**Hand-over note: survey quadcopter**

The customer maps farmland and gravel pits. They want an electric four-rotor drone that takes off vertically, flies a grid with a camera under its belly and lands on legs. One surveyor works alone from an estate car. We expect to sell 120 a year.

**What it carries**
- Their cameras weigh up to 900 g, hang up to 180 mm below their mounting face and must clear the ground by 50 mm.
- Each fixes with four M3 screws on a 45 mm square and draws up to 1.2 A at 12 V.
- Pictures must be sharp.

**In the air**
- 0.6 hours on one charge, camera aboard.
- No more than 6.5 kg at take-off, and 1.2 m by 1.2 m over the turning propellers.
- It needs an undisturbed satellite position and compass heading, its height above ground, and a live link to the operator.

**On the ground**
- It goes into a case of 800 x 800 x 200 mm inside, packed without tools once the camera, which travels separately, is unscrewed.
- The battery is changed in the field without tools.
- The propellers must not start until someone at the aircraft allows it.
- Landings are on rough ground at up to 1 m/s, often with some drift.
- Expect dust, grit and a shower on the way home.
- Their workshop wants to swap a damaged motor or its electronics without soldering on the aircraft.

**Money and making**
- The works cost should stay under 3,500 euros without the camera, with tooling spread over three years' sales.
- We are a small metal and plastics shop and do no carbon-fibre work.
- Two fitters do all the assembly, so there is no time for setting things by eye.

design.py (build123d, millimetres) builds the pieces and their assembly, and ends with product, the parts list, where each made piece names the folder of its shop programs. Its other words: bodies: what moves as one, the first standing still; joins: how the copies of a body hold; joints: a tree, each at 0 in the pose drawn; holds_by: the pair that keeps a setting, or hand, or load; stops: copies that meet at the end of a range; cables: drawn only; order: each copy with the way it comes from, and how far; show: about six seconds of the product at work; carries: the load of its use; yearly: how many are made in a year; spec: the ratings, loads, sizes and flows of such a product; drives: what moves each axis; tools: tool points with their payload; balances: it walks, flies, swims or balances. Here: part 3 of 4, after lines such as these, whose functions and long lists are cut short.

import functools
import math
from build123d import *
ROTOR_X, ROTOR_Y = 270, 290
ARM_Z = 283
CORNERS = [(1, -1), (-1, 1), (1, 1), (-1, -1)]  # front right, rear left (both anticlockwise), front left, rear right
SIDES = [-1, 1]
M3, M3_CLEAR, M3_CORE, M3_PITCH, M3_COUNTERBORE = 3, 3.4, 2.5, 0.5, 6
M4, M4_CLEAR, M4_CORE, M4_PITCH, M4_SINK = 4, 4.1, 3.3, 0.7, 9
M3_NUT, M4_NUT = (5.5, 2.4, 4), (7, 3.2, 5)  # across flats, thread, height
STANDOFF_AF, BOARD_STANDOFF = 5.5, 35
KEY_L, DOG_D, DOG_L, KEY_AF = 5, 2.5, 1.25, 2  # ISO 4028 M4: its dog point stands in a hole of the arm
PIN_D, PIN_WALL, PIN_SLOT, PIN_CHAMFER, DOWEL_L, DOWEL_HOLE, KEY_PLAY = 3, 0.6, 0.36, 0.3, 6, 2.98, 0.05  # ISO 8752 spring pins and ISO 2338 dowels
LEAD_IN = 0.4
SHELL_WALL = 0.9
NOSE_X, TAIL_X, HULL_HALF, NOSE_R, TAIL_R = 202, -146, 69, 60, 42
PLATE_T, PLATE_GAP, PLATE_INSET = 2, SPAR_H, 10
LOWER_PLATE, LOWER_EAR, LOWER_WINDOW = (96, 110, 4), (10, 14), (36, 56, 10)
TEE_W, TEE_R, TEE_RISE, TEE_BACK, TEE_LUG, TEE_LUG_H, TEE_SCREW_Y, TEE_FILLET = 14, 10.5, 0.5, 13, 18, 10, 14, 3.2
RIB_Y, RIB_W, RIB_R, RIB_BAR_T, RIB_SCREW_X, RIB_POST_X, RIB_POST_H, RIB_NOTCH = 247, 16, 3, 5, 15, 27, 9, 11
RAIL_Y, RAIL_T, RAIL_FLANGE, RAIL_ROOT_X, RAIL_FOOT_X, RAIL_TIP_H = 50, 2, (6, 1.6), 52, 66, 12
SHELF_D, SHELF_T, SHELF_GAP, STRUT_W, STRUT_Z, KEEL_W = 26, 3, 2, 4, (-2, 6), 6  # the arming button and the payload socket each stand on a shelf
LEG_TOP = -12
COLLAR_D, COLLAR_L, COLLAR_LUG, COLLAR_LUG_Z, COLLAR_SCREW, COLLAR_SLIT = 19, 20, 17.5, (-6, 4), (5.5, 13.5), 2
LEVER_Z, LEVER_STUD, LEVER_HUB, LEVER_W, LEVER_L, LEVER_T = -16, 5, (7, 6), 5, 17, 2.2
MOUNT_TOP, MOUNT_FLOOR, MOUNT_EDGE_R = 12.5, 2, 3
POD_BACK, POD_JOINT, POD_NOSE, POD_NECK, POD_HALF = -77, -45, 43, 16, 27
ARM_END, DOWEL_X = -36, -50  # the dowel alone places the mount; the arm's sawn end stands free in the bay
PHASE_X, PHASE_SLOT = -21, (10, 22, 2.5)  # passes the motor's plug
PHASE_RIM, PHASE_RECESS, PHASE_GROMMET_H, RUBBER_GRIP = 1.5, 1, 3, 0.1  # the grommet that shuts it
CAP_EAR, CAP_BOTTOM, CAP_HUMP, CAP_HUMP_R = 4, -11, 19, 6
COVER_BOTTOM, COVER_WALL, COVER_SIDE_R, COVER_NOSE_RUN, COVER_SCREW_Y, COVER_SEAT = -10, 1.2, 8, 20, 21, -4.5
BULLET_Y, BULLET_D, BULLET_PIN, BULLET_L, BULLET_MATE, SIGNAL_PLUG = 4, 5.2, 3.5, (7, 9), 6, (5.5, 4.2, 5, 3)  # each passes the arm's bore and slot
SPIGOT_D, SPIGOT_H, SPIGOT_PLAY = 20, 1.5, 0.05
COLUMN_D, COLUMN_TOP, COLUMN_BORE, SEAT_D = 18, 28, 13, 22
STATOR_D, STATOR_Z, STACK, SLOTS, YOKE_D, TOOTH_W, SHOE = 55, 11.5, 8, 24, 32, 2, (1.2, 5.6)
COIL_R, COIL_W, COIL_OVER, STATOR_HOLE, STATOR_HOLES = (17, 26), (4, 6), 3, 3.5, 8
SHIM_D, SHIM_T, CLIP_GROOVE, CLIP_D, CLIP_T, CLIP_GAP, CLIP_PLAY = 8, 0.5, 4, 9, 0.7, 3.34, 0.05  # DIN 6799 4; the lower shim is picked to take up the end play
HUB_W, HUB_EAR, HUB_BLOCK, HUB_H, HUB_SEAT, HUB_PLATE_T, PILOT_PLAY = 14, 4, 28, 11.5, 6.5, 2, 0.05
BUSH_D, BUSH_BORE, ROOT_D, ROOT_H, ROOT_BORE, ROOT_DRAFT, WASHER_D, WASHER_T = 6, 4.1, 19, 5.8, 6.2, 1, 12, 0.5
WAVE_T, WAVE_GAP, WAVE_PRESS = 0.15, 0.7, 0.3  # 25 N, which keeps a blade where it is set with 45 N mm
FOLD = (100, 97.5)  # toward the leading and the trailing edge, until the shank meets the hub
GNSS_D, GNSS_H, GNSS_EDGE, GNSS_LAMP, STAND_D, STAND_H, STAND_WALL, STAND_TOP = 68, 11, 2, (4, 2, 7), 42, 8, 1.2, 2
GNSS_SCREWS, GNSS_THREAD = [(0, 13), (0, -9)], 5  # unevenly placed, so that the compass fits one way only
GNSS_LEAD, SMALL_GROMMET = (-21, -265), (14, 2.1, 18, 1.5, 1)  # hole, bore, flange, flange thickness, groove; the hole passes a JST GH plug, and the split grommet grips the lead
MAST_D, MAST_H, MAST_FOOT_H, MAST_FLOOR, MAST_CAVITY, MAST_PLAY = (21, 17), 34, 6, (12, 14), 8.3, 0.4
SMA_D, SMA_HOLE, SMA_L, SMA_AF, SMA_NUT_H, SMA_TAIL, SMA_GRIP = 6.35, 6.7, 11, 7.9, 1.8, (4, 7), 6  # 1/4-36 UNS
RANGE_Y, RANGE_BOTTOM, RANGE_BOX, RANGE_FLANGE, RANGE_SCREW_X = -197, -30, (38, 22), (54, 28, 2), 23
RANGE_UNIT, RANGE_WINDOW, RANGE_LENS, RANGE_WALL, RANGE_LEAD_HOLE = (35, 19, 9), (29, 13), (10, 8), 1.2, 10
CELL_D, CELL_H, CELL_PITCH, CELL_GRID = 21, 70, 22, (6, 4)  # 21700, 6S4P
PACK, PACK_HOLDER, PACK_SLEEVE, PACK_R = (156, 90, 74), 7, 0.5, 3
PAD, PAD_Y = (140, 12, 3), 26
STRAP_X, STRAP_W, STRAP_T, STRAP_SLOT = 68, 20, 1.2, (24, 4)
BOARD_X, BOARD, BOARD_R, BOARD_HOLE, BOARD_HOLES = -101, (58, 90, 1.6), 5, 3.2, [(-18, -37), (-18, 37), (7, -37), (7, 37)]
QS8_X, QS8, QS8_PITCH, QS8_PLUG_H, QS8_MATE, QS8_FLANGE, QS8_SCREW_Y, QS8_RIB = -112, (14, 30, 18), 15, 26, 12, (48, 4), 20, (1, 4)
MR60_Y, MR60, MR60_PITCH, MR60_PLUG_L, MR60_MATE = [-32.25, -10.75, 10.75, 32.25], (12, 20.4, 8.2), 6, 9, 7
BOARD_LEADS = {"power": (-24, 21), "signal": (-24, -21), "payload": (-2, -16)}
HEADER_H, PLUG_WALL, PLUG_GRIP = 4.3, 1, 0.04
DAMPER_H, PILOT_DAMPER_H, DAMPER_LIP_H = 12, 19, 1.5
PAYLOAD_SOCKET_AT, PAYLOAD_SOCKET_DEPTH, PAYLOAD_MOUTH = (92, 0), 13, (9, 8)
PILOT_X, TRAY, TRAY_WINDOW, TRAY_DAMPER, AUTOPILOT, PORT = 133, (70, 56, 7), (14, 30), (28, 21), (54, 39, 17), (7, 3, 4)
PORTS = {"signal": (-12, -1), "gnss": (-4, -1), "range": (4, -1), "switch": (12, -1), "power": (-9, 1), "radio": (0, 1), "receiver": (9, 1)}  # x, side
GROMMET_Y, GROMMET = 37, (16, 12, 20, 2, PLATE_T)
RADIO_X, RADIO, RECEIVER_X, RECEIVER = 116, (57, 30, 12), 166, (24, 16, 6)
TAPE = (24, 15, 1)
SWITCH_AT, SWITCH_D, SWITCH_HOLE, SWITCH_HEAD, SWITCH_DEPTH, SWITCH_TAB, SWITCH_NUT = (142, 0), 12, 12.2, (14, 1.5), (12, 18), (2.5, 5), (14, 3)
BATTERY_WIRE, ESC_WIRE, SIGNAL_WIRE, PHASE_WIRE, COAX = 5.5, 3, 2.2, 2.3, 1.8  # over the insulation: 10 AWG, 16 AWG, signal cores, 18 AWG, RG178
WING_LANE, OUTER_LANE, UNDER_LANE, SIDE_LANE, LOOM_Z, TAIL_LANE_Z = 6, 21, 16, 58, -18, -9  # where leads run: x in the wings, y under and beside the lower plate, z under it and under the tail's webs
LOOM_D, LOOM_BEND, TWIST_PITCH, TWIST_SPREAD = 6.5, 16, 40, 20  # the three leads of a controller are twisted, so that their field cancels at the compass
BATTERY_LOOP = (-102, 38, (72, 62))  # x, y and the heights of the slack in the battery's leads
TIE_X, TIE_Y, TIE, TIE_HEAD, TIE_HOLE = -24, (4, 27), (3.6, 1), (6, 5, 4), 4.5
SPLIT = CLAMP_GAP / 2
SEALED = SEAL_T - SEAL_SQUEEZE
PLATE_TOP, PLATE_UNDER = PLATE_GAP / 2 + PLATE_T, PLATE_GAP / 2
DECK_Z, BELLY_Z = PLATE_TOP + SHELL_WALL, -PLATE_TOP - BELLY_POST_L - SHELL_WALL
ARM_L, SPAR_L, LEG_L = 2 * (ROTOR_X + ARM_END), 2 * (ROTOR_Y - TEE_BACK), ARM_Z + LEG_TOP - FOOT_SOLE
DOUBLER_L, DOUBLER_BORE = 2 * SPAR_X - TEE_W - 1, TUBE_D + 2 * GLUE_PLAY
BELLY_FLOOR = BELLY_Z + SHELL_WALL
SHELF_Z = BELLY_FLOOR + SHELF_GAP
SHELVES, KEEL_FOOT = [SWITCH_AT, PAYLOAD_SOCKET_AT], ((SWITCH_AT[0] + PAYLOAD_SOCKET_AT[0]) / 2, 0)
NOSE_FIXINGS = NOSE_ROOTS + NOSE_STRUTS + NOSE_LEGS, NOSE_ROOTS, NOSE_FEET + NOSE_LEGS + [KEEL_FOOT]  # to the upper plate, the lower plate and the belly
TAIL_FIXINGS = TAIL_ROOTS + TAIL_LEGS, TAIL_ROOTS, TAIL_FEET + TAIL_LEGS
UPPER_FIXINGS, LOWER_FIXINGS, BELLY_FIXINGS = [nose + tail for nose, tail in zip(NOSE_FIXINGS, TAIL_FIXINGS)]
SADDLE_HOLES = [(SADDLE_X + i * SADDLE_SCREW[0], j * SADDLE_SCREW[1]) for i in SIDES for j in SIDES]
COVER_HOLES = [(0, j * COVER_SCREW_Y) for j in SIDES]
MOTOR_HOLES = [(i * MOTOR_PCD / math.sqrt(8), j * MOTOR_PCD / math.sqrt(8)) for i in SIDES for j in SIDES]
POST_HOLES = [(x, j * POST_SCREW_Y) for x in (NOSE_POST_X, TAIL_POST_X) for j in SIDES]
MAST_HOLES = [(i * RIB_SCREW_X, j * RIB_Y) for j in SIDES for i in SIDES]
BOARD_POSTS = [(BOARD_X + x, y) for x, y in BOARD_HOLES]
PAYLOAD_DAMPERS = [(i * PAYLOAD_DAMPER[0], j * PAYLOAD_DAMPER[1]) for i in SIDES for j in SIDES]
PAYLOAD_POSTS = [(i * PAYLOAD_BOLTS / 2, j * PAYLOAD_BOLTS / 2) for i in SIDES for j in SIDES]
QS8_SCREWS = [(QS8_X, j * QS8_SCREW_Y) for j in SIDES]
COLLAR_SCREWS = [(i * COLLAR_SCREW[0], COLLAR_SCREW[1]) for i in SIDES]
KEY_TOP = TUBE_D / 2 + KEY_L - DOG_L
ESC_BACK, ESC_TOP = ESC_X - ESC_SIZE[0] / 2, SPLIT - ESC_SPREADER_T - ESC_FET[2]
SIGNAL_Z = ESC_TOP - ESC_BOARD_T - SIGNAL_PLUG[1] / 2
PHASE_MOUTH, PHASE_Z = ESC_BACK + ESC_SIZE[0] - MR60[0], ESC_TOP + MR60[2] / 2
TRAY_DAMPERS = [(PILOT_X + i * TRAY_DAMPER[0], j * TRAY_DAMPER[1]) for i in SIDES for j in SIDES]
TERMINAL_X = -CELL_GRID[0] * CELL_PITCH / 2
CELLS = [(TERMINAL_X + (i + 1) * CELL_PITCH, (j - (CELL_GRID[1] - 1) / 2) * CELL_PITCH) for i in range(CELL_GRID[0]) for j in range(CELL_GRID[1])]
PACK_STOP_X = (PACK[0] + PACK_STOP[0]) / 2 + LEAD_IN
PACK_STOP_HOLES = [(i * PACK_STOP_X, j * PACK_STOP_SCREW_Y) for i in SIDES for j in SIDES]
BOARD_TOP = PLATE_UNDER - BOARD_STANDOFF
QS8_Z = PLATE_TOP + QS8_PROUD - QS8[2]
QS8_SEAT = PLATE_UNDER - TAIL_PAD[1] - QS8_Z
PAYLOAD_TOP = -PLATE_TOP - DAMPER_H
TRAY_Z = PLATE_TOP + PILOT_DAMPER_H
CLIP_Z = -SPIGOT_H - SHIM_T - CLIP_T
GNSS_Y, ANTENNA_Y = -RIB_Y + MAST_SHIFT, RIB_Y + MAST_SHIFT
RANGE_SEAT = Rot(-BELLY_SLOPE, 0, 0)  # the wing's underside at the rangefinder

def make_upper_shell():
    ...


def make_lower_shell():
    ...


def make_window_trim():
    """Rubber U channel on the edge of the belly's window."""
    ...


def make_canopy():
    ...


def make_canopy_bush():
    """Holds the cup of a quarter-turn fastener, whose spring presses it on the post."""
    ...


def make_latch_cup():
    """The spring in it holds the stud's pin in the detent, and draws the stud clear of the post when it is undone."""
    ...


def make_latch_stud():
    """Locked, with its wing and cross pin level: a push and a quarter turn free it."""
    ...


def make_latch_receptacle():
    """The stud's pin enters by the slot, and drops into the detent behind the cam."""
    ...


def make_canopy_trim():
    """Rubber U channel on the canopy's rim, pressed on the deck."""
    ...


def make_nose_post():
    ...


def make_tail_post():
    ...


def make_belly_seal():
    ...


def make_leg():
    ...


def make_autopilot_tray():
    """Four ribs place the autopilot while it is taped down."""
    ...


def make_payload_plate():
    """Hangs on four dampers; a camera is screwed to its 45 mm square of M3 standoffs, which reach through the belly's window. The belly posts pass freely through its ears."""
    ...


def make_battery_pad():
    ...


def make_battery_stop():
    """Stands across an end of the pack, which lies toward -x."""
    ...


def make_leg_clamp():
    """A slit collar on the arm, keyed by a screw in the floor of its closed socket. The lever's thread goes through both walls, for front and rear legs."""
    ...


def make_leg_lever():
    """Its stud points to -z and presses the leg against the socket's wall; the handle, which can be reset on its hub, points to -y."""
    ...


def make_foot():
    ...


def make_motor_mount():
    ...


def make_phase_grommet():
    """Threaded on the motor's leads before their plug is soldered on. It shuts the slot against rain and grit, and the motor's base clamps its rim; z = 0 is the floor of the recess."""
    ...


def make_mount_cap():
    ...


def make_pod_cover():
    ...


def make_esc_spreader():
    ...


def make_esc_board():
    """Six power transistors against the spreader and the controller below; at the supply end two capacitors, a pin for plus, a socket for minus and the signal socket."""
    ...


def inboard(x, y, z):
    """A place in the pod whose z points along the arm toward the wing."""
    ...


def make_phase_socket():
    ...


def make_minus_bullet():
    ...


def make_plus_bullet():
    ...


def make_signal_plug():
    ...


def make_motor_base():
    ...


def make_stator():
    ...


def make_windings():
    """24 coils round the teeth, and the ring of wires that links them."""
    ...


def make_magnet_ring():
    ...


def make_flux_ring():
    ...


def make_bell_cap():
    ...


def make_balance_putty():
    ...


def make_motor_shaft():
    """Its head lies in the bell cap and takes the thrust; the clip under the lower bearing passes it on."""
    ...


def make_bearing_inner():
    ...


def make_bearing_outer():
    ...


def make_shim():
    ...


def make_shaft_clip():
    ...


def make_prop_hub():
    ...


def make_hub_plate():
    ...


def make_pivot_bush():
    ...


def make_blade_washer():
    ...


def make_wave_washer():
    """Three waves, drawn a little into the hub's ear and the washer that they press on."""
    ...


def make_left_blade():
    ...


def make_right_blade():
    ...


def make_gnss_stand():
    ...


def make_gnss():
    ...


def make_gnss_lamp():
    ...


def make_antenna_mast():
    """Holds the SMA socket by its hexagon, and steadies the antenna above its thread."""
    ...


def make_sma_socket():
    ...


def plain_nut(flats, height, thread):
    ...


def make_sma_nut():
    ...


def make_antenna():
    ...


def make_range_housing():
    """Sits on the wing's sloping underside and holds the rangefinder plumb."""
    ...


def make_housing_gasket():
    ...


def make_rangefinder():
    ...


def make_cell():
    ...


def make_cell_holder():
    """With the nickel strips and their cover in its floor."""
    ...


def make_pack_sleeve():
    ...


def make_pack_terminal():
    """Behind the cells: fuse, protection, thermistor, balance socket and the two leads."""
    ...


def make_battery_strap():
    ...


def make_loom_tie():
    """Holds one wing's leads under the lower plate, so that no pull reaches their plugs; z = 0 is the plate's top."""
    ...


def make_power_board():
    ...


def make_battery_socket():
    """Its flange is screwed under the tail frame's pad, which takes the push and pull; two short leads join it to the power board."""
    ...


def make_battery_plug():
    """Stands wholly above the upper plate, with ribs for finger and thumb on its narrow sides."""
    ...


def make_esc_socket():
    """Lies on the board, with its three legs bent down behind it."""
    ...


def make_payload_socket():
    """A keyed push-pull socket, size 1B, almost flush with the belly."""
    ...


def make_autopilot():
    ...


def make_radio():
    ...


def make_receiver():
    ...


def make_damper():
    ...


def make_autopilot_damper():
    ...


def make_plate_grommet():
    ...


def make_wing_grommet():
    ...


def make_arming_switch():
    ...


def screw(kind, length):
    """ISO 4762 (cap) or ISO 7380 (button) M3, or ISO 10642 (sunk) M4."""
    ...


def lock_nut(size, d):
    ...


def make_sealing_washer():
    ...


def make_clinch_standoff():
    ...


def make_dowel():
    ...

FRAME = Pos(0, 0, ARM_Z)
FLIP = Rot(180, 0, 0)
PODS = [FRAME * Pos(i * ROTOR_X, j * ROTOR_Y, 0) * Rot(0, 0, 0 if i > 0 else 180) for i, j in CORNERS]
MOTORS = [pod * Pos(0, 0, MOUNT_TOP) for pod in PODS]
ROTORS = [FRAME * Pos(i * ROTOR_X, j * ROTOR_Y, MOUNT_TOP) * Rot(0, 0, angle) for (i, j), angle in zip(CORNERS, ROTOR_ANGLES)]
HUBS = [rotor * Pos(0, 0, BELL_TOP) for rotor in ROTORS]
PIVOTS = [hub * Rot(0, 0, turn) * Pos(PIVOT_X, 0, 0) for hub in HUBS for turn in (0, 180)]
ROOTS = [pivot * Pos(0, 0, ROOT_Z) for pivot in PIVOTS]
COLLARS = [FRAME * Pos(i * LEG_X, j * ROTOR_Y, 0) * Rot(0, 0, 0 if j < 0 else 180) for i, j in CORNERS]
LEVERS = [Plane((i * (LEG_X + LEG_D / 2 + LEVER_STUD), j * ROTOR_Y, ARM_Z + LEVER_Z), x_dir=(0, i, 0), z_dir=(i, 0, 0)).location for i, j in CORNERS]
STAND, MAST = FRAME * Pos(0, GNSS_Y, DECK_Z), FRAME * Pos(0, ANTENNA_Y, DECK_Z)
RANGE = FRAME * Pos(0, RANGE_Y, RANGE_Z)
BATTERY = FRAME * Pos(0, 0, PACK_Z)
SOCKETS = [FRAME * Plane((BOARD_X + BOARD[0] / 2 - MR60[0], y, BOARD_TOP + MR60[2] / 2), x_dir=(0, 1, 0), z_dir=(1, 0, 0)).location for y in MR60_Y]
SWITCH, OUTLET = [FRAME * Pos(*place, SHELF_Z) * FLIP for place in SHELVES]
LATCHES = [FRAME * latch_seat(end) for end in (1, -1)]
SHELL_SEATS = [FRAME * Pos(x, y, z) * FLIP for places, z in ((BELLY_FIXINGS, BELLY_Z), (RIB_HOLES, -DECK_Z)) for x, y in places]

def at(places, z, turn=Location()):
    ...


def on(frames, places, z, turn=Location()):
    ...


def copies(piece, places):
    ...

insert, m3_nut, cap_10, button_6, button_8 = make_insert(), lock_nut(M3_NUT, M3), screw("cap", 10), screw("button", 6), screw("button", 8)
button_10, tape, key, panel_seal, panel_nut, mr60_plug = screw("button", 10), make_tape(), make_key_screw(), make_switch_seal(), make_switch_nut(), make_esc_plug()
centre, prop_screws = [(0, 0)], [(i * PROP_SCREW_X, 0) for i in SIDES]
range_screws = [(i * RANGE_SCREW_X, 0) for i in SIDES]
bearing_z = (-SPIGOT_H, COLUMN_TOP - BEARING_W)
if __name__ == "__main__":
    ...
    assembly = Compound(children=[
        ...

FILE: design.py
        *copies(make_leg_clamp(), COLLARS),  # Leg clamp
        *copies(key, on(COLLARS, centre, -KEY_TOP, FLIP)),  # Collar key
        *copies(button_10, on(COLLARS, COLLAR_SCREWS, COLLAR_LUG_Z[1])),  # Collar screw
        *copies(make_leg_lever(), LEVERS),  # Leg lever
        *copies(make_leg(), on(COLLARS, centre, LEG_TOP - LEG_L / 2)),  # Leg
        *copies(make_foot(), on(COLLARS, centre, -ARM_Z)),  # Foot
        *copies(make_motor_mount(), PODS),  # Motor mount
        *copies(make_dowel(), on(PODS, [(DOWEL_X, 0)], MOUNT_TOP - DOWEL_L)),  # Mount dowel
        *copies(make_phase_grommet(), on(PODS, centre, MOUNT_TOP - PHASE_RECESS)),  # Phase grommet
        *copies(make_mount_cap(), PODS),  # Mount cap
        *copies(cap_10, on(PODS, SADDLE_HOLES, -SPLIT - CAP_EAR, FLIP)),  # Saddle screw
        *copies(make_esc_spreader(), PODS),  # ESC spreader
        *copies(make_esc_board(), PODS),  # ESC board
        *copies(make_phase_socket(), [pod * inboard(PHASE_MOUTH + MR60[0], 0, PHASE_Z) for pod in PODS]),  # Phase socket
        *copies(mr60_plug, [pod * inboard(PHASE_MOUTH, 0, PHASE_Z) for pod in PODS]),  # Phase plug
        *copies(make_plus_bullet(), [pod * inboard(ESC_BACK - BULLET_L[0], BULLET_Y, ESC_TOP) for pod in PODS]),  # Plus bullet
        *copies(make_minus_bullet(), [pod * inboard(ESC_BACK - BULLET_L[0], -BULLET_Y, ESC_TOP) for pod in PODS]),  # Minus bullet
        *copies(make_signal_plug(), [pod * inboard(ESC_BACK, 0, SIGNAL_Z) for pod in PODS]),  # Signal plug
        *copies(make_pod_cover(), PODS),  # Pod cover
        *copies(cap_10, on(PODS, COVER_HOLES, COVER_SEAT, FLIP)),  # Cover screw
        *copies(make_motor_base(), MOTORS),  # Motor base
        *copies(screw("cap", 6), on(MOTORS, MOTOR_HOLES, -MOUNT_FLOOR, FLIP)),  # Motor screw
        *copies(make_stator(), MOTORS),  # Stator
        *copies(make_windings(), MOTORS),  # Windings
        *copies(make_bearing_outer(), [motor * Pos(0, 0, z) for motor in MOTORS for z in bearing_z]),  # Bearing outer ring
        *copies(make_bearing_inner(), [motor * Pos(0, 0, z) for motor in MOTORS for z in bearing_z]),  # Bearing inner ring
        *copies(make_motor_shaft(), ROTORS),  # Motor shaft
        *copies(make_shim(), [motor * Pos(0, 0, z) for motor in MOTORS for z in (-SPIGOT_H - SHIM_T, COLUMN_TOP)]),  # Shim
        *copies(make_shaft_clip(), on(MOTORS, centre, CLIP_Z)),  # Shaft clip
        *copies(make_bell_cap(), ROTORS),  # Bell cap
        *copies(make_flux_ring(), ROTORS),  # Flux ring
        *copies(make_magnet_ring(), ROTORS),  # Magnet ring
        *copies(make_balance_putty(), ROTORS),  # Balance putty
        *copies(make_prop_hub(), HUBS),  # Prop hub
        *copies(screw("cap", 12), on(HUBS, prop_screws, HUB_SEAT)),  # Hub screw
        *copies(make_hub_plate(), on(HUBS, centre, HUB_H)),  # Hub plate
        *copies(screw("sunk", 20), on(PIVOTS, centre, 0, FLIP)),  # Pivot screw
        *copies(make_pivot_bush(), on(PIVOTS, centre, HUB_EAR)),  # Pivot bush
        *copies(make_wave_washer(), on(PIVOTS, centre, HUB_EAR)),  # Wave washer

        *copies(make_blade_washer(), [pivot * Pos(0, 0, z) for pivot in PIVOTS for z in (HUB_EAR + WAVE_GAP, HUB_H - WASHER_T)]),  # Blade washer
        *copies(lock_nut(M4_NUT, M4), on(PIVOTS, centre, HUB_H + HUB_PLATE_T)),  # Pivot nut
        *copies(make_left_blade(), ROOTS[:4]),  # Anticlockwise blade
        *copies(make_right_blade(), ROOTS[4:]),  # Clockwise blade
        FRAME * make_upper_shell(),  # Upper shell-1
        FRAME * make_lower_shell(),  # Lower shell-1
        FRAME * make_window_trim(),  # Window trim-1
        *copies(make_belly_seal(), at(SHELVES, BELLY_FLOOR)),  # Belly seal
        *copies(make_sealing_washer(), SHELL_SEATS),  # Sealing washer
        *copies(button_6, on(SHELL_SEATS, centre, SEALED)),  # Shell screw
        FRAME * make_canopy(),  # Canopy-1
        FRAME * make_canopy_trim(),  # Canopy trim-1
        *copies(make_canopy_bush(), LATCHES),  # Canopy bush
        FRAME * make_nose_post(),  # Nose post-1
        FRAME * make_tail_post(),  # Tail post-1
        *copies(insert, at(POST_HOLES, DECK_Z, FLIP)),  # Post insert
        *copies(button_8, at(POST_HOLES, PLATE_UNDER, FLIP)),  # Post screw
        *copies(make_latch_receptacle(), LATCHES),  # Latch receptacle
        *copies(make_latch_cup(), LATCHES),  # Latch cup
        *copies(make_latch_stud(), LATCHES),  # Latch stud
        STAND * make_gnss_stand(),  # GNSS stand-1
        STAND * Pos(0, 0, STAND_H) * make_gnss(),  # GNSS receiver-1
        STAND * Pos(0, 0, STAND_H) * make_gnss_lamp(),  # GNSS lamp-1
        *copies(button_6, on([STAND], GNSS_SCREWS, STAND_H - STAND_TOP, FLIP)),  # GNSS screw
        FRAME * Pos(*GNSS_LEAD, DECK_Z) * make_wing_grommet(),  # Wing grommet-1
        MAST * make_antenna_mast(),  # Antenna mast-1
        MAST * Pos(0, 0, MAST_FLOOR[0]) * make_sma_socket(),  # SMA socket-1
        MAST * Pos(0, 0, MAST_FLOOR[1]) * make_sma_nut(),  # SMA nut-1
        MAST * Pos(0, 0, MAST_FLOOR[0] + SMA_L - SMA_GRIP) * make_antenna(),  # Antenna-1
        *copies(insert, at(MAST_HOLES, DECK_Z, FLIP)),  # Mast insert
        *copies(button_10, at(MAST_HOLES, DECK_Z - SHELL_WALL - RIB_BAR_T, FLIP)),  # Mast screw
        RANGE * RANGE_SEAT * FLIP * make_housing_gasket(),  # Housing gasket-1
        RANGE * make_range_housing(),  # Rangefinder housing-1
        FRAME * Pos(0, RANGE_Y, RANGE_BOTTOM + RANGE_WALL) * make_rangefinder(),  # Rangefinder-1
        *copies(button_10, on([RANGE * RANGE_SEAT], range_screws, -SEALED - RANGE_FLANGE[2], FLIP)),  # Housing screw
        *copies(m3_nut, on([RANGE * RANGE_SEAT], range_screws, SHELL_WALL)),  # Housing nut
        SWITCH * panel_seal,  # Switch seal-1
        SWITCH * Pos(0, 0, SEALED) * make_arming_switch(),  # Arming switch-1
        SWITCH * Pos(0, 0, -SHELF_T - SWITCH_NUT[1]) * panel_nut,  # Switch nut-1
        *copies(plain_nut(STANDOFF_AF, BOARD_STANDOFF, M3), at(BOARD_POSTS, BOARD_TOP)),  # Board standoff
        *copies(button_8, at(BOARD_POSTS, PLATE_TOP) + at(BOARD_POSTS, BOARD_TOP - BOARD[2], FLIP)),  # Board screw
        FRAME * Pos(BOARD_X, 0, BOARD_TOP - BOARD[2]) * make_power_board(),  # Power board-1
        FRAME * Pos(QS8_X, 0, QS8_Z) * make_battery_socket(),  # Battery socket-1
        *copies(button_8, at(QS8_SCREWS, PLATE_TOP)),  # Socket screw
        FRAME * Pos(QS8_X, 0, QS8_Z + QS8[2]) * make_battery_plug(),  # Battery plug-1
        *copies(make_esc_socket(), SOCKETS),  # ESC socket
        *copies(mr60_plug, on(SOCKETS, centre, MR60[0])),  # ESC plug
        *copies(make_loom_tie(), at([(TIE_X, j * sum(TIE_Y) / 2) for j in SIDES], -PLATE_UNDER)),  # Loom tie
        *copies(make_damper(), at(PAYLOAD_DAMPERS, PAYLOAD_TOP + DAMPER_H / 2)),  # Damper
        *copies(make_autopilot_damper(), at(TRAY_DAMPERS, TRAY_Z - PILOT_DAMPER_H / 2)),  # Autopilot damper
        FRAME * Pos(0, 0, PAYLOAD_TOP - PLATE_T) * make_payload_plate(),  # Payload plate-1
        *copies(make_clinch_standoff(), at(PAYLOAD_POSTS, PAYLOAD_TOP, FLIP)),  # Payload standoff
        OUTLET * panel_seal,  # Socket seal-1
        OUTLET * Pos(0, 0, SEALED) * make_payload_socket(),  # Payload socket-1
        OUTLET * Pos(0, 0, -SHELF_T - SWITCH_NUT[1]) * panel_nut,  # Socket nut-1
        FRAME * Pos(PILOT_X, 0, TRAY_Z) * make_autopilot_tray(),  # Autopilot tray-1
        FRAME * Pos(PILOT_X, 0, TRAY_Z + PLATE_T + TAPE[2]) * make_autopilot(),  # Autopilot-1
        FRAME * Pos(RADIO_X, 0, PLATE_UNDER - TAPE[2]) * FLIP * make_radio(),  # Telemetry radio-1
        FRAME * Pos(RECEIVER_X, 0, PLATE_UNDER - TAPE[2]) * FLIP * make_receiver(),  # Control receiver-1
        *copies(tape, at([(PILOT_X + i * TAPE[1], 0) for i in SIDES], TRAY_Z + PLATE_T, Rot(0, 0, 90)) + at([(RADIO_X, 0), (RECEIVER_X, 0)], PLATE_UNDER, FLIP)),  # Foam tape
        *copies(make_plate_grommet(), at([(PILOT_X, j * GROMMET_Y) for j in SIDES], PLATE_TOP)),  # Plate grommet
        *copies(make_battery_pad(), at([(0, j * PAD_Y) for j in SIDES], PLATE_TOP)),  # Battery pad
        *copies(make_battery_stop(), [FRAME * Rot(0, 0, turn) * Pos(PACK_STOP_X, 0, PLATE_TOP) for turn in (180, 0)]),  # Battery stop
        *copies(insert, at(PACK_STOP_HOLES, PLATE_TOP, FLIP)),  # Stop insert
        *copies(button_6, at(PACK_STOP_HOLES, PLATE_UNDER, FLIP)),  # Stop screw
        BATTERY * make_pack_sleeve(),  # Battery sleeve-1
        *copies(make_cell_holder(), [BATTERY * Pos(0, 0, PACK_SLEEVE), BATTERY * Pos(0, 0, PACK[2] - PACK_SLEEVE) * FLIP]),  # Cell holder
        *copies(make_cell(), on([BATTERY], CELLS, (PACK[2] - CELL_H) / 2)),  # Cell
        BATTERY * Pos(TERMINAL_X, 0, PACK_SLEEVE + PACK_HOLDER) * make_pack_terminal(),  # Battery terminal-1
        *copies(make_battery_strap(), at([(i * STRAP_X, 0) for i in SIDES], PLATE_UNDER)),  # Battery strap
    ])


# ======== harness
def cable(d, finish, through):
    return {"d": d, "finish": finish, "through": [["frame", [round(v, 2) for v in p + FRAME.position], [round(v, 3) for v in way]] for p, way in through]}


def lead(d, finish, points):
    """A cable along straight runs between points of the airframe, bent at 3.2 diameters at each corner."""
    points = [Vector(p) for p in points]
    ways = [(b - a).normalized() for a, b in zip(points, points[1:])]
    through = [(points[0], ways[0])]
    for corner, come, go in zip(points[1:], ways, ways[1:]):
        half = math.radians(come.get_angle(go)) / 2
        run, bulge = 3.2 * d * math.tan(half), 3.2 * d * (1 / math.cos(half) - 1)
        middle = [(corner + (go - come).normalized() * bulge, (come + go).normalized())] if half > 0.4 else []
        through += [(corner - come * run, come), *middle, (corner + go * run, go)]
    return cable(d, finish, through + [(points[-1], ways[-1])])


def twisted_lead(d, finish, route, radii, phase):
    """One lead of a loom that is twisted about a route, from its right side to its left; radii at the start, along the way and at the end."""
    length = route.length
    turns = round(length / TWIST_PITCH) + 0.5

    def point(run):
        along = route.tangent_at(run / length)
        left = Vector(0, 0, 1).cross(along).normalized()
        spread = [1 - math.sin(min(rest / TWIST_SPREAD, 1) * math.pi / 2) ** 2 for rest in (run, length - run)]
        radius = radii[1] + (radii[0] - radii[1]) * spread[0] + (radii[2] - radii[1]) * spread[1]
        angle = math.radians(phase + 180 + 360 * turns * min(max(run - TWIST_SPREAD, 0) / (length - 2 * TWIST_SPREAD), 1))
        return route.position_at(run / length) + (left * math.cos(angle) + along.cross(left) * math.sin(angle)) * radius

    count = round(5 * turns)
    runs = [length * k / count for k in range(count + 1)]
    return cable(d, finish, [(point(run), (point(min(run + 1, length)) - point(max(run - 1, 0))).normalized()) for run in runs])


def esc_leads(i, j):
    """Plus, signal and minus from the power board through wing and arm to the plugs of one speed controller, and the three phases from its motor's plug."""
    socket, start = j * MR60_Y[3 if i < 0 else 2], BOARD_X + BOARD[0] / 2 + MR60_PLUG_L
    lane, x, y = j * OUTER_LANE if i < 0 else socket, i * WING_LANE, j * ROTOR_Y
    plugs, z = ESC_BACK - sum(BULLET_L), BOARD_TOP + MR60[2] / 2
    corners = [(start, socket, z), (start + 5, socket, z), (TIE_X - 6, lane, LOOM_Z), (x, lane, LOOM_Z), (x, j * HULL_HALF, LOOM_Z), (x, y / 2, 0), (x, y, 0),
               (i * (ROTOR_X + POD_BACK), y, 0), (i * (ROTOR_X + POD_JOINT), y, ESC_TOP), (i * (ROTOR_X + plugs), y, ESC_TOP)]
    route, core = Wire(FilletPolyline(*corners, radius=LOOM_BEND).edges()), math.sqrt(((ESC_WIRE + SIGNAL_WIRE) / 2) ** 2 - (ESC_WIRE / 2) ** 2)
    plus, minus = [twisted_lead(ESC_WIRE, finish, route, (MR60_PITCH, ESC_WIRE / 2, BULLET_Y), phase) for finish, phase in (("red rubber", 0), ("black rubber", 180))]
    signal = twisted_lead(SIGNAL_WIRE, "white rubber", route, (0, core, ESC_TOP - SIGNAL_Z), -90)
    signal["through"].append(["frame", [i * (ROTOR_X + ESC_BACK - SIGNAL_PLUG[2]), y, ARM_Z + SIGNAL_Z], [i, 0, 0]])
    rise, coils = i * (ROTOR_X + PHASE_X), MOUNT_TOP + STATOR_Z - COIL_OVER
    return [plus, signal, minus, *[lead(PHASE_WIRE, "black rubber", [(i * (ROTOR_X + PHASE_MOUTH - MR60_PLUG_L), y + off, PHASE_Z), (rise, y + off, PHASE_Z), (rise, y + off, coils)]) for off in (-MR60_PITCH, 0, MR60_PITCH)]]


def to_autopilot(name, finish, points):
    """From these points up through a grommet in the upper plate to a socket of the autopilot."""
    x, side = PORTS[name]
    aside = math.copysign(SIGNAL_WIRE, abs(points[-1][1]) - GROMMET_Y)
    hole, port_z = (PILOT_X + 0.29 * x, side * (GROMMET_Y + aside)), TRAY_Z + PLATE_T + TAPE[2] + AUTOPILOT[2] / 2
    return lead(SIGNAL_WIRE, finish, [*points, (*hole, points[-1][2]), (*hole, PLATE_TOP + 5), (PILOT_X + x, hole[1], port_z), (PILOT_X + x, side * (AUTOPILOT[1] + PORT[1]) / 2, port_z)])


def from_board(name, lane, z):
    """Up from a header of the power board, and down again to pass under the rear spar."""
    x, y = BOARD_X + BOARD_LEADS[name][0], BOARD_LEADS[name][1]
    return [(x, y, BOARD_TOP + HEADER_H), (x, y, TAIL_LANE_Z), (BOARD_X + BOARD[0] / 3, (y + lane) / 2, TAIL_LANE_Z), (-LOWER_PLATE[0] / 2 - 10, lane, z)]


def harness():
    under, beside, radio_z, (gnss_x, gnss_y) = -PLATE_TOP - SIGNAL_WIRE / 2 - LEAD_IN / 2, -PLATE_TOP, PLATE_UNDER - TAPE[2] - RADIO[2] / 2, GNSS_LEAD
    plug_top, ahead, wing_x, (loop_x, loop_y, loop_z) = QS8_Z + QS8[2] + QS8_PLUG_H, PAYLOAD_SOCKET_AT[0] + 8, 3 * WING_LANE, BATTERY_LOOP
    gap_x, tabs_z = (RAIL_FOOT_X + PAYLOAD_SOCKET_AT[0]) / 2, SHELF_Z + SWITCH_DEPTH[1] + 2
    poles = [(-QS8_PITCH / 2, "black rubber"), (QS8_PITCH / 2, "red rubber")]
    return [
        *[lead(BATTERY_WIRE, finish, [(QS8_X, y, plug_top), (QS8_X, y, z), (loop_x, loop_y, z), (TERMINAL_X - CELL_D / 2, loop_y, z)]) for (y, finish), z in zip(poles, loop_z)],
        *[lead(BATTERY_WIRE, finish, [(QS8_X, y, QS8_Z), (QS8_X, y, BOARD_TOP)]) for y, finish in poles],
        *[wire for i, j in CORNERS for wire in esc_leads(i, j)],
        to_autopilot("power", "red rubber", [*from_board("power", UNDER_LANE, under), (ahead, UNDER_LANE, under)]),
        to_autopilot("signal", "white rubber", [*from_board("signal", -UNDER_LANE, under), (ahead, -UNDER_LANE, under)]),
        lead(SIGNAL_WIRE, "yellow rubber", [*from_board("payload", 0, under), (RAIL_ROOT_X, 0, under), (gap_x, 0, TAIL_LANE_Z), (*PAYLOAD_SOCKET_AT, TAIL_LANE_Z), (*PAYLOAD_SOCKET_AT, SHELF_Z - SEALED + PAYLOAD_SOCKET_DEPTH)]),
        to_autopilot("gnss", "black rubber", [(gnss_x, gnss_y, DECK_Z + STAND_H), (gnss_x, gnss_y, 1), (gnss_x, RIB_W - RIB_Y, 1), (gnss_x, RANGE_Y - 10, 7), (wing_x, RANGE_Y + 25, 7), (wing_x, -SIDE_LANE, beside), (ahead, -SIDE_LANE, beside)]),
        to_autopilot("range", "grey rubber", [(0, RANGE_Y, RANGE_BOTTOM + RANGE_WALL + RANGE_UNIT[2]), (0, RANGE_Y, -8), (wing_x + 3, RANGE_Y + 25, -8), (wing_x + 3, -SIDE_LANE, beside - 4), (ahead, -SIDE_LANE, beside - 4)]),
        to_autopilot("switch", "grey rubber", [(SWITCH_AT[0], SWITCH_AT[1] - 1, tabs_z), (SWITCH_AT[0] - STRUT_W, -UNDER_LANE, tabs_z)]),
        to_autopilot("radio", "grey rubber", [(PILOT_X, (RADIO[1] + PORT[1]) / 2, radio_z)]),
        to_autopilot("receiver", "grey rubber", [(RECEIVER_X, (RECEIVER[1] + PORT[1]) / 2, PLATE_UNDER - TAPE[2] - RECEIVER[2] / 2), (RECEIVER_X, OUTER_LANE, 2)]),
        lead(COAX, "black rubber", [(RADIO_X - RADIO[0] / 2, 0, radio_z), (gap_x, 0, radio_z), (gap_x, GROMMET_Y, under), (gap_x, SIDE_LANE, under), (wing_x, SIDE_LANE, under), (wing_x, ROTOR_Y / 2, 5),
                                    (0, -RANGE_Y, 5), (0, ANTENNA_Y, 5), (0, ANTENNA_Y, DECK_Z + MAST_FLOOR[0] - SMA_TAIL[1])]),
    ]


# ======== assembly
def n(piece, *numbers):
    return [f"{piece}-{k}" for k in numbers]


def every(piece, count):
    return n(piece, *range(1, count + 1))


def of(piece, k, each=1):
    """The copies of a piece that belong to corner k."""
    return n(piece, *range((k - 1) * each + 1, k * each + 1))


def put(names, way=None, travel=30, **more):
    names = [names] if isinstance(names, str) else names
    return {"put": names, **({"from": list(way), "travel": travel} if way else {}), **more}


def group(name, *steps):
    return {"group": name, "steps": list(steps)}


ABOVE, BELOW = (0, 0, 1), (0, 0, -1)
FOUR = list(enumerate(CORNERS, 1))


def blades(k):
    return of("Anticlockwise blade", k, 2) if k < 3 else of("Clockwise blade", k - 2, 2)


def axis_of(place):
    return [round(v, 4) for v in place.z_axis.direction]


def sealed_screw(name, washer, seat):
    """The washer is pushed on first, and stays on the screw."""
    return [group(f"sealed {washer}", put(name), put(f"Sealing washer-{washer}", [-v for v in axis_of(seat)], 12)), put(f"@sealed {washer}", axis_of(seat), 15)]


def corner_steps(k, i, j):
    """Leg clamp, motor, mount and speed controller of one corner."""
    out, back, (lower, upper) = (i, 0, 0), (-i, 0, 0), zip(of("Bearing outer ring", k, 2), of("Bearing inner ring", k, 2))
    return [
        put(of("Leg clamp", k), out, 80), put(of("Collar key", k), BELOW, 40), put(of("Collar screw", k, 2), ABOVE, 20),
        group(f"stator {k}", put(of("Stator", k) + of("Windings", k))),
        # the finished bell is spun on the balancing stand and trimmed with putty to grade G6.3
        group(f"bell {k}", put(of("Bell cap", k)), put(of("Motor shaft", k), ABOVE, 45), put(of("Flux ring", k), BELOW, 20), put(of("Magnet ring", k), BELOW, 30), put(of("Balance putty", k), in_place="poured")),
        group(f"motor {k}", put(of("Motor base", k)), put(list(lower), BELOW, 10), put(list(upper), ABOVE, 10), put(f"@stator {k}", ABOVE, 25), put(of("Shim", k, 2)[1], ABOVE, 5),
              put(f"@bell {k}", ABOVE, 40), put(of("Shim", k, 2)[0], BELOW, 5), put(of("Shaft clip", k), back, 35)),
        group(f"mount {k}", put(of("Motor mount", k)), put(of("Mount dowel", k), ABOVE, 10), put(of("Phase grommet", k), ABOVE, 10), put(f"@motor {k}", ABOVE, 15), put(of("Motor screw", k, 4), BELOW, 25)),
        put(f"@mount {k}", ABOVE, 25), put(of("Mount cap", k), BELOW, 20), put(of("Saddle screw", k, 4), BELOW, 20),
        # the controller takes its four plugs just under the pod, and is then lifted in
        group(f"controller {k}", put(of("ESC spreader", k) + of("ESC board", k) + of("Phase socket", k)), put(of("Phase plug", k), path=[[-i * (MR60_MATE + LEAD_IN), 0, 0], [0, 0, 15]]),
              put([c for plug in ("Plus bullet", "Minus bullet", "Signal plug") for c in of(plug, k)], back, 25)),
        put(f"@controller {k}", BELOW, 20), put(of("Pod cover", k), BELOW, 20), put(of("Cover screw", k, 2), BELOW, 20),
    ]


def propeller_steps(k):
    """The blades are weighed for their moment about the pivot and paired within 0.1 per cent."""
    washers = of("Blade washer", k, 4)
    return [
        group(f"propeller {k}", put(of("Prop hub", k)), put(of("Pivot screw", k, 2), BELOW, 25), put(of("Pivot bush", k, 2), ABOVE, 20), put(of("Wave washer", k, 2), ABOVE, 20), put(washers[::2], ABOVE, 20),
              put(blades(k), ABOVE, 25), put(washers[1::2], ABOVE, 15), put(of("Hub plate", k), ABOVE, 15), put(of("Pivot nut", k, 2), ABOVE, 10)),
        put(f"@propeller {k}", ABOVE, 15), put(of("Hub screw", k, 2), ABOVE, 25),
    ]


def frame_inserts(name, fixings):
    return every(f"{name} insert", sum(map(len, fixings)))


def frame_steps(name, fixings, *more):
    """A nose or tail frame gets its inserts and what stands on it, and is laid under the upper plate."""
    inserts, upper = frame_inserts(name, fixings), len(fixings[0])
    return [group(f"{name} frame", put(f"{name} frame-1"), put(inserts[:upper], ABOVE, 8), put(inserts[upper:], BELOW, 8), *more), put(f"@{name} frame", BELOW, 20)]


def assembly_order():
    tilt = axis_of(RANGE_SEAT)
    battery = ["Battery sleeve-1", "Battery terminal-1", *every("Cell holder", 2), *every("Cell", len(CELLS))]
    frame_screws = every("Frame screw", len(UPPER_FIXINGS + LOWER_FIXINGS))
    return [
        put("Lower plate-1"), put(every("Damper", 4), BELOW), put(every("Spar", 2), ABOVE), put(every("Spar sleeve", 8), ABOVE),
        group("upper deck", put("Upper plate-1"), put(every("Plate grommet", 2), ABOVE, 10), put(every("Autopilot damper", 4), ABOVE, 10),
              *[step for k in (1, 2) for step in (group(f"stop {k}", put(of("Battery stop", k)), put(of("Stop insert", k, 2), BELOW, 8)), put(f"@stop {k}", ABOVE, 10))], put(every("Stop screw", 4), BELOW, 10),
              put(n("Foam tape", 3, 4), BELOW, 20), put(["Telemetry radio-1", "Control receiver-1"], BELOW),
              *frame_steps("Nose", NOSE_FIXINGS, put(["Switch seal-1", "Socket seal-1"], BELOW, 10), put(["Arming switch-1", "Payload socket-1"], BELOW), put(["Switch nut-1", "Socket nut-1"], ABOVE, 40)),
              *frame_steps("Tail", TAIL_FIXINGS), put(frame_screws[:len(UPPER_FIXINGS)], ABOVE, 10)),
        put("@upper deck", ABOVE, 50), put(n("Clamp bolt", 5, 6, 7, 8), ABOVE, 35), put(every("Clamp nut", 4), BELOW, 20), put(frame_screws[len(UPPER_FIXINGS):], BELOW, 25),
        *[step for k, j in enumerate(SIDES, 1) for step in (
            group(f"rib {k}", put(of("Wing rib", k)), put(of("Rib insert", k, 2), BELOW, 8)), put(f"@rib {k}", (0, j, 0), 50), put(of("Rib pin", k, 2), ABOVE),
            # both tees are keyed on their arm before they are glued into the spars
            group(f"arm {k}", put(of("Arm", k)), put(of("Arm doubler", k), (1, 0, 0), ARM_L / 2 + DOUBLER_L), *[put(tee, (i * j, 0, 0), ARM_L / 2) for i, tee in zip(SIDES, of("Tee", k, 2))],
                  put(of("Tee key", k, 2), ABOVE, 10), put(of("Tee screw", k, 2), ABOVE, 20), put(of("Lead guide", k), (0, -j, 0), 10)), put(f"@arm {k}", (0, j, 0), 30))],
        *[step for k, (i, j) in FOUR for step in corner_steps(k, i, j)],
        group("top", put("Upper shell-1"), put("Wing grommet-1", ABOVE, 10)), put("@top", ABOVE, 50),
        *[step for k, name in enumerate(("Nose post-1", "Tail post-1"), 1) for step in (
            group(f"post {k}", put(name), put(of("Post insert", k, 2), BELOW, 8), put(of("Latch receptacle", k), axis_of(LATCHES[k - 1]), 8)), put(f"@post {k}", ABOVE, 20))],
        put(every("Post screw", 4), BELOW, 20),
        group("stand", put("GNSS stand-1"), put(n("Mast insert", 1, 2), BELOW, 8), put(["GNSS receiver-1", "GNSS lamp-1"], ABOVE, 20), put(every("GNSS screw", 2), BELOW, 15)), put("@stand", ABOVE, 20),
        group("mast", put("Antenna mast-1"), put(n("Mast insert", 3, 4), BELOW, 8), put("SMA socket-1", BELOW, 30), put("SMA nut-1", ABOVE, 25)), put("@mast", ABOVE, 20),
        put(every("Mast screw", 4), BELOW, 30),
        put(every("Board standoff", 4), BELOW, 20), put(n("Board screw", 1, 2, 3, 4), ABOVE, 20),
        group("power", put("Power board-1"), put(every("ESC socket", 4), ABOVE, 10)),
        # the battery socket hangs on the board by its two leads and goes in ahead of it
        put("Battery socket-1", BELOW, 40), put(every("Socket screw", 2), ABOVE, 20),
        put("@power", BELOW, 40), put(n("Board screw", 5, 6, 7, 8), BELOW, 20), put(every("ESC plug", 4), (1, 0, 0), 10), put(every("Loom tie", 2), in_place="tied"),
        group("payload", put("Payload plate-1"), put(every("Payload standoff", 4), ABOVE, 15)), put("@payload", BELOW, 20),
        put(every("Clamp bolt", 4), ABOVE, 35),
        *[step for k, _ in FOUR for step in (group(f"catch {k}", put(of("Belly post", k)), put(of("Camera snubber", k), ABOVE, 20)), put(f"@catch {k}", BELOW, 25))],
        put(every("Battery pad", 2), ABOVE, 20),
        group("rangefinder", put("Rangefinder housing-1"), put("Rangefinder-1", ABOVE, 20)),
        group("belly", put("Lower shell-1"), put("Housing gasket-1", BELOW, 10), put("@rangefinder", BELOW, 20), put(every("Housing screw", 2), [-v for v in tilt], 20), put(every("Housing nut", 2), tilt, 25),
              put("Window trim-1", BELOW, 10), put(every("Belly seal", 2), ABOVE, 40)),
        put("@belly", BELOW, 60),
        *[step for k, seat in enumerate(SHELL_SEATS, 1) for step in sealed_screw(f"Shell screw-{k}", k, seat)],
        *[step for k, (i, j) in FOUR for step in (group(f"leg {k}", put(of("Leg", k)), put(of("Foot", k), BELOW, 25)), put(f"@leg {k}", BELOW, 35), put(of("Leg lever", k), (i, 0, 0), 10))],
        put("Autopilot tray-1", ABOVE, 20), put(n("Foam tape", 1, 2), ABOVE, 10), put("Autopilot-1", ABOVE, 20),
        # the straps are threaded through the plate's slots before the belly is closed, and only shut here
        put(battery, ABOVE, 40), put(every("Battery strap", 2), in_place="tied"), put("Battery plug-1", ABOVE, 40),
        group("canopy", put("Canopy-1"), put("Canopy trim-1", BELOW, 10), *[put(f"Canopy bush-{k}", [-v for v in axis_of(latch)], 10) for k, latch in enumerate(LATCHES, 1)]), put("@canopy", ABOVE, 100),
        # the cups are pressed in once, and stay in the canopy with their studs
        *[put(of("Latch cup", k) + of("Latch stud", k), axis_of(latch), 15, turn={"at": list(latch.position), "axis": axis_of(latch), "angle": 90}) for k, latch in enumerate(LATCHES, 1)],
        *[step for k, _ in FOUR for step in propeller_steps(k)], put("Antenna-1", ABOVE, 25),
    ]


def rotor_copies(k):
    once = ("Motor shaft", "Shaft clip", "Bell cap", "Flux ring", "Magnet ring", "Balance putty", "Prop hub", "Hub plate")
    twice = ("Bearing inner ring", "Shim", "Hub screw", "Pivot screw", "Pivot bush", "Wave washer", "Pivot nut")
    return [c for piece in once for c in of(piece, k)] + [c for piece in twice for c in of(piece, k, 2)] + of("Blade washer", k, 4)


def corner_joins(k, j):
    arm = "Arm-1" if j < 0 else "Arm-2"
    return [
        *[[f"{piece}-{k}", arm, "clamp"] for piece in ("Leg clamp", "Motor mount", "Mount cap")], [f"Mount dowel-{k}", f"Motor mount-{k}", "press"], [f"Foot-{k}", f"Leg-{k}", "press"],
        *[[c, f"Motor base-{k}", "press"] for c in of("Bearing outer ring", k, 2)],
        [f"Stator-{k}", f"Motor base-{k}", "glue"], [f"Motor shaft-{k}", f"Bell cap-{k}", "press"], [f"Flux ring-{k}", f"Bell cap-{k}", "glue"], [f"Magnet ring-{k}", f"Flux ring-{k}", "glue"],
        [f"Shaft clip-{k}", f"Motor shaft-{k}", "snap"], [f"ESC socket-{k}", "Power board-1", "solder"], [f"ESC plug-{k}", f"ESC socket-{k}", "press"], [f"Balance putty-{k}", f"Bell cap-{k}", "glue"],
        [f"Phase plug-{k}", f"Phase socket-{k}", "press"], *[[f"{plug}-{k}", f"ESC board-{k}", "press"] for plug in ("Plus bullet", "Minus bullet", "Signal plug")],
        [f"Phase grommet-{k}", f"Motor mount-{k}", "press"], [f"Camera snubber-{k}", f"Belly post-{k}", "glue"],
    ]


def made(name, material, finish, **more):
    return {name: {"folder": name.lower().replace(" ", "_"), "material": material, "finish": finish, **more}}


def unit(name, sold_as, material, finish, grams, **more):
    return {name: {"bought": sold_as, "material": material, "finish": finish, "grams": grams, **more}}


def thread(male, d, pitch, z0, z1, places=((0, 0),)):
    return [{"male": male, "d": d, "pitch": pitch, "from": [x, y, z0], "to": [x, y, z1]} for x, y in places]


ALUMINIUM, TUBING, LAMINATE = "aluminium 6061-T6", "aluminium 7075-T6", "phenolic laminate"
BLACK, BLACK_PLASTIC, WHITE, SILVER = "black anodised", "#1c1c1e plastic", "#f2f0f2 plastic", "aluminium"
PACK_NAME = "lithium-ion battery pack 6S4P 21700, 21.6 V 20 Ah, 100 A (140 A peak), with fuse, protection, thermistor and balance socket"
STATOR_NAME = "wound brushless motor stator 5508, 24 slots, 300 KV, 25 V 30 A"
ESC_NAME = "brushless speed controller (ESC) 40 A, 6S 25 V, conformal-coated, with heat spreader, MR60 motor socket and bullet supply contacts"
LATCH_NAME = "quarter-turn fastener, 4 mm wing stud with cross pin, captive in its spring cup, 15 N"
GNSS_NAME = "GNSS receiver with compass and status LED, 68 mm, 5 V 0.5 W"
STANDARD = {
    "Clamp nut": "ISO10511 M3", "Rib insert": "INSERT M3x4", "Mount dowel": "ISO2338 3x6", "Bearing outer ring": "BEARING 696", "Bearing inner ring": "BEARING 696", "Shaft clip": "DIN6799 4",
    "Pivot screw": "ISO10642 M4x20", "Pivot nut": "ISO10511 M4", "Post insert": "INSERT M3x4", "Mast insert": "INSERT M3x4", "Housing screw": "ISO7380 M3x10", "Housing nut": "ISO10511 M3",
    "Payload standoff": "STANDOFF M3x12", "Stop insert": "INSERT M3x4", "Nose insert": "INSERT M3x4", "Tail insert": "INSERT M3x4"}
PATCHED = {  # every screw that has no lock nut
    "Clamp bolt": "ISO7380 M3x30", "Tee screw": "ISO4762 M3x10", "Collar screw": "ISO7380 M3x10", "Saddle screw": "ISO4762 M3x10", "Cover screw": "ISO4762 M3x10", "Motor screw": "ISO4762 M3x6",
    "Hub screw": "ISO4762 M3x12", "Shell screw": "ISO7380 M3x6", "Post screw": "ISO7380 M3x8", "Mast screw": "ISO7380 M3x10", "GNSS screw": "ISO7380 M3x6", "Board screw": "ISO7380 M3x8",
    "Frame screw": "ISO7380 M3x6", "Socket screw": "ISO7380 M3x8", "Stop screw": "ISO7380 M3x6"}
KEY_NAME, KEY_THREAD = "dog point set screw ISO 4028 M4 x 5, with locking patch", thread(True, M4, M4_PITCH, 0, DOG_L - KEY_L)
MR60_NAME, PANEL_SEAL_NAME = "MR60 plug, 3 poles, 30 A (60 A peak)", "rubber washer 12 x 15 x 1"
FOLDS = [(f"blade {k}{letter}", k, name, PIVOTS[2 * k - 2 + m], [-FOLD[1], FOLD[0]] if k < 3 else [-FOLD[0], FOLD[1]]) for k, _ in FOUR for m, (letter, name) in enumerate(zip("ab", blades(k)))]
SPIN = {f"rotor {k}": 1 if k < 3 else -1 for k, _ in FOUR}

product = {
    "name": "Survey quadcopter",
    "yearly": 120,
    "balances": True,
    "pieces": {
        **made("Canopy", "ASA", WHITE), **made("Upper shell", "ASA", WHITE), **made("Lower shell", "ASA", WHITE),
        **made("Nose post", "PA12", BLACK_PLASTIC), **made("Tail post", "PA12", BLACK_PLASTIC),
        **made("Upper plate", LAMINATE, BLACK_PLASTIC), **made("Lower plate", LAMINATE, BLACK_PLASTIC), **made("Autopilot tray", "PA12", BLACK_PLASTIC),
        **made("Payload plate", "aluminium 5052-H32", BLACK), **made("Battery pad", "foam", "grey rubber"),
        **made("Spar", ALUMINIUM, BLACK), **made("Arm", TUBING, BLACK), **made("Leg", TUBING, BLACK), **made("Belly post", ALUMINIUM, SILVER), **made("Canopy bush", ALUMINIUM, SILVER),

        **made("Tee", ALUMINIUM, BLACK, threads=thread(False, M3, M3_PITCH, -SPLIT, -TEE_LUG_H / 2, [(0, TEE_SCREW_Y)])),
        **made("Wing rib", "PA12", BLACK_PLASTIC), **made("Lead guide", "PA12", BLACK_PLASTIC), **made("Leg clamp", ALUMINIUM, BLACK), **made("Foot", "rubber EPDM", "black rubber"),
        **made("Motor mount", ALUMINIUM, BLACK), **made("Mount cap", ALUMINIUM, BLACK), **made("Pod cover", "PA12", BLACK_PLASTIC),
        **made("Motor base", ALUMINIUM, SILVER), **made("Bell cap", ALUMINIUM, SILVER), **made("Flux ring", "mild steel S235", "#26262a paint"), **made("Motor shaft", "stainless steel 420", "stainless steel"),
        **made("Prop hub", TUBING, SILVER), **made("Hub plate", TUBING, BLACK), **made("Pivot bush", "stainless steel 303", "stainless steel"),
        **made("Anticlockwise blade", "PA6-GF30", "#303034 plastic"), **made("Clockwise blade", "PA6-GF30", "#303034 plastic"),
        **made("GNSS stand", "PA12", WHITE), **made("Antenna mast", "PA12", BLACK_PLASTIC), **made("Rangefinder housing", "PA12", BLACK_PLASTIC), **made("Housing gasket", "rubber EPDM", "black rubber"),
        **made("Power board", "FR4", "green plastic"), **made("Battery stop", "PA12", BLACK_PLASTIC),
        **made("Arm doubler", ALUMINIUM, BLACK), **made("Nose frame", "PA12", BLACK_PLASTIC), **made("Tail frame", "PA12", BLACK_PLASTIC), **made("Phase grommet", "rubber EPDM", "black rubber"),
        **{name: {"bought": size} for name, size in STANDARD.items()}, **{name: {"bought": f"{size} with locking patch"} for name, size in PATCHED.items()},
        **unit("Tee key", KEY_NAME, "steel", "blackened steel", 0.3, threads=KEY_THREAD), **unit("Collar key", KEY_NAME, "steel", "blackened steel", 0.3, threads=KEY_THREAD),
        **unit("Rib pin", "slotted spring pin ISO 8752 3 x 24", "spring steel", "blackened steel", 0.8), **unit("Spar sleeve", "round spacer 3.2 x 4.5 x 20, aluminium", "aluminium", SILVER, 0.43),
        **unit("Wave washer", "wave spring washer 6.2 x 12 x 0.15, free height 1.0, 25 N at 0.7", "stainless spring steel 301", "stainless steel", 0.1, flexible=True),
        **unit("Balance putty", "balancing compound, filled two-part epoxy resin", "epoxy resin", "#2a55b0 plastic", 0.05),
        **unit("Stator", STATOR_NAME, "electrical steel", "dark grey paint", 62), **unit("Windings", STATOR_NAME, "copper", "copper", 30),
        **unit("Magnet ring", "brushless motor rotor magnet ring, 28 poles, NdFeB, 60 x 56 x 10", "NdFeB", "nickel", 22),
        **unit("Shim", "shim ring 6 x 8 x 0.5", "stainless steel 304", "stainless steel", 0.1), **unit("Blade washer", "nylon thrust washer 6.2 x 12 x 0.5", "PA6", BLACK_PLASTIC, 0.05),
        **unit("ESC board", ESC_NAME, "FR4", "green plastic", 12), **unit("ESC spreader", ESC_NAME, "aluminium", SILVER, 3), **unit("Phase socket", ESC_NAME, "PA6", "yellow plastic", 3),
        **unit("Phase plug", MR60_NAME, "PA6", "yellow plastic", 3), **unit("Signal plug", "keyed signal plug, 2 poles, 1.25 pitch, 1 A", "PA6", "white plastic", 0.1),
        **unit("Plus bullet", "bullet connector 3.5 mm, sleeved socket, 40 A", "brass", "red plastic", 0.8), **unit("Minus bullet", "bullet connector 3.5 mm, sleeved pin, 40 A", "brass", BLACK_PLASTIC, 0.8),
        **unit("Leg lever", "adjustable clamping lever M3, dog point, with locking patch", "aluminium and stainless steel", BLACK, 2, threads=thread(True, M3, M3_PITCH, 0, -LEVER_STUD)),
        **unit("Board standoff", "hexagon standoff M3 x 35, female-female, aluminium", "aluminium", BLACK, 1.8, threads=thread(False, M3, M3_PITCH, 0, BOARD_STANDOFF)),
        **unit("Latch stud", LATCH_NAME, "stainless steel 303", "stainless steel", 3), **unit("Latch cup", LATCH_NAME, "stainless steel 303", "stainless steel", 1.2),
        **unit("Latch receptacle", "quarter-turn receptacle 10 x 4.5, knurled, heat-set, with cam and detent", "stainless steel 303", "stainless steel", 1.3),
        **unit("Window trim", "rubber edge trim, low U channel for 1 mm panel", "rubber EPDM", "black rubber", 1.9),
        **unit("Camera snubber", "silicone sponge washer 6 x 14 x 3, firm, self-adhesive", "foam", "black rubber", 0.15),
        **unit("Belly seal", "EPDM sponge washer 18 x 26 x 3, soft, self-adhesive", "foam", "black rubber", 0.12),
        **unit("Canopy trim", "rubber edge trim, U channel for 1 mm panel", "rubber EPDM", "black rubber", 13),
        **unit("Damper", "gimbal damping ball 14 x 12, for 2 mm plates", "silicone", "black rubber", 1.3),
        **unit("Autopilot damper", "flight controller damping ball 20 x 19, thin wall, 20 Shore A, 0.18 N/mm, for 2 mm plates", "silicone", "blue rubber", 1),
        **unit("Plate grommet", "rubber grommet for a 16 mm hole, 16 x 12, 2 mm panel", "rubber", "black rubber", 1.4, flexible=True),
        **unit("Wing grommet", "split rubber grommet for a 14 mm hole, sealing on a 2.2 mm lead, 1 mm panel", "rubber", "black rubber", 1, flexible=True),
        **unit("Sealing washer", "rubber washer 3 x 7 x 1", "rubber EPDM", "white rubber", 0.04),
        **unit("Switch seal", PANEL_SEAL_NAME, "rubber EPDM", "black rubber", 0.07), **unit("Socket seal", PANEL_SEAL_NAME, "rubber EPDM", "black rubber", 0.07),
        **unit("Foam tape", "double-sided foam tape pad 24 x 15 x 1", "foam", "grey rubber", 0.2),
        **unit("GNSS receiver", GNSS_NAME, "PC", "#2a2a2e plastic", 40, threads=thread(False, M3, M3_PITCH, 0, GNSS_THREAD, GNSS_SCREWS)), **unit("GNSS lamp", GNSS_NAME, "PC", "#8fd0b0 plastic", 0.1),
        **unit("Antenna", "fibreglass rod antenna 900 MHz, 13 x 294, SMA", "glass fibre", "#333336 plastic", 35, threads=thread(False, SMA_D, 25.4 / 36, 0, SMA_GRIP)),
        **unit("SMA socket", "SMA bulkhead jack 1/4-36, crimp", "brass", "gold", 3, threads=thread(True, SMA_D, 25.4 / 36, 0, SMA_L)),
        **unit("SMA nut", "SMA nut 1/4-36", "brass", "gold", 0.4, threads=thread(False, SMA_D, 25.4 / 36, 0, SMA_NUT_H)),
        **unit("Rangefinder", "laser rangefinder module 35 x 19, 5 V 0.4 W", "PC", BLACK_PLASTIC, 5),
        **unit("Arming switch", "panel push button 12 mm, momentary, flush, 2 A", "stainless steel 304", "stainless steel", 5.8, threads=thread(True, SWITCH_D, 0.75, 0, -SWITCH_DEPTH[0])),
        **unit("Switch nut", "panel nut M12 x 0.75", "nickel brass", "nickel", 1.1, threads=thread(False, SWITCH_D, 0.75, 0, SWITCH_NUT[1])),
        **unit("Autopilot", "flight controller with IMU and barometer, 5 V 2 W", "PC", "#3a3a40 plastic", 40),
        **unit("Telemetry radio", "telemetry radio modem 900 MHz, 5 V 2 W", "aluminium", SILVER, 15), **unit("Control receiver", "radio control receiver 2.4 GHz, 5 V 0.3 W", "PC", BLACK_PLASTIC, 4),
        **unit("Battery socket", "QS8 connector, panel mount, 110 A (180 A peak)", "PA6", BLACK_PLASTIC, 18,
               threads=thread(False, M3, M3_PITCH, QS8_SEAT, QS8_SEAT - QS8_FLANGE[1], [(0, y) for _, y in QS8_SCREWS])),
        **unit("Battery plug", "QS8-S anti-spark plug, 110 A (180 A peak)", "PA6", BLACK_PLASTIC, 20),
        **unit("ESC socket", "MR60 connector, board mount, 3 poles, 30 A (60 A peak)", "PA6", "yellow plastic", 3), **unit("ESC plug", MR60_NAME, "PA6", "yellow plastic", 3),
        **unit("Payload socket", "push-pull panel connector, keyed, 5 poles, M12 x 1, 12 V 5 A", "nickel brass", "nickel", 6, threads=thread(True, SWITCH_D, 1, 0, -PAYLOAD_SOCKET_DEPTH)),
        **unit("Socket nut", "panel nut M12 x 1", "nickel brass", "nickel", 1.1, threads=thread(False, SWITCH_D, 1, 0, SWITCH_NUT[1])),
        **unit("Cell", PACK_NAME, "lithium-ion cell", "#4a9a5a plastic", 70), **unit("Cell holder", PACK_NAME, "PC", BLACK_PLASTIC, 28),
        **unit("Battery sleeve", PACK_NAME, "PVC", "#2a55b0 plastic", 15), **unit("Battery terminal", PACK_NAME, "PC", BLACK_PLASTIC, 45),
        **unit("Battery strap", "hook-and-loop battery strap 20 x 400", "fabric", "black fabric", 5, flexible=True),
        **unit("Loom tie", "nylon cable tie, 3.6 wide", "PA6", BLACK_PLASTIC, 0.4, flexible=True),
    },
    "bodies": {"frame": [], **{f"rotor {k}": rotor_copies(k) for k, _ in FOUR}, **{name: [copy] for name, _, copy, _, _ in FOLDS}},
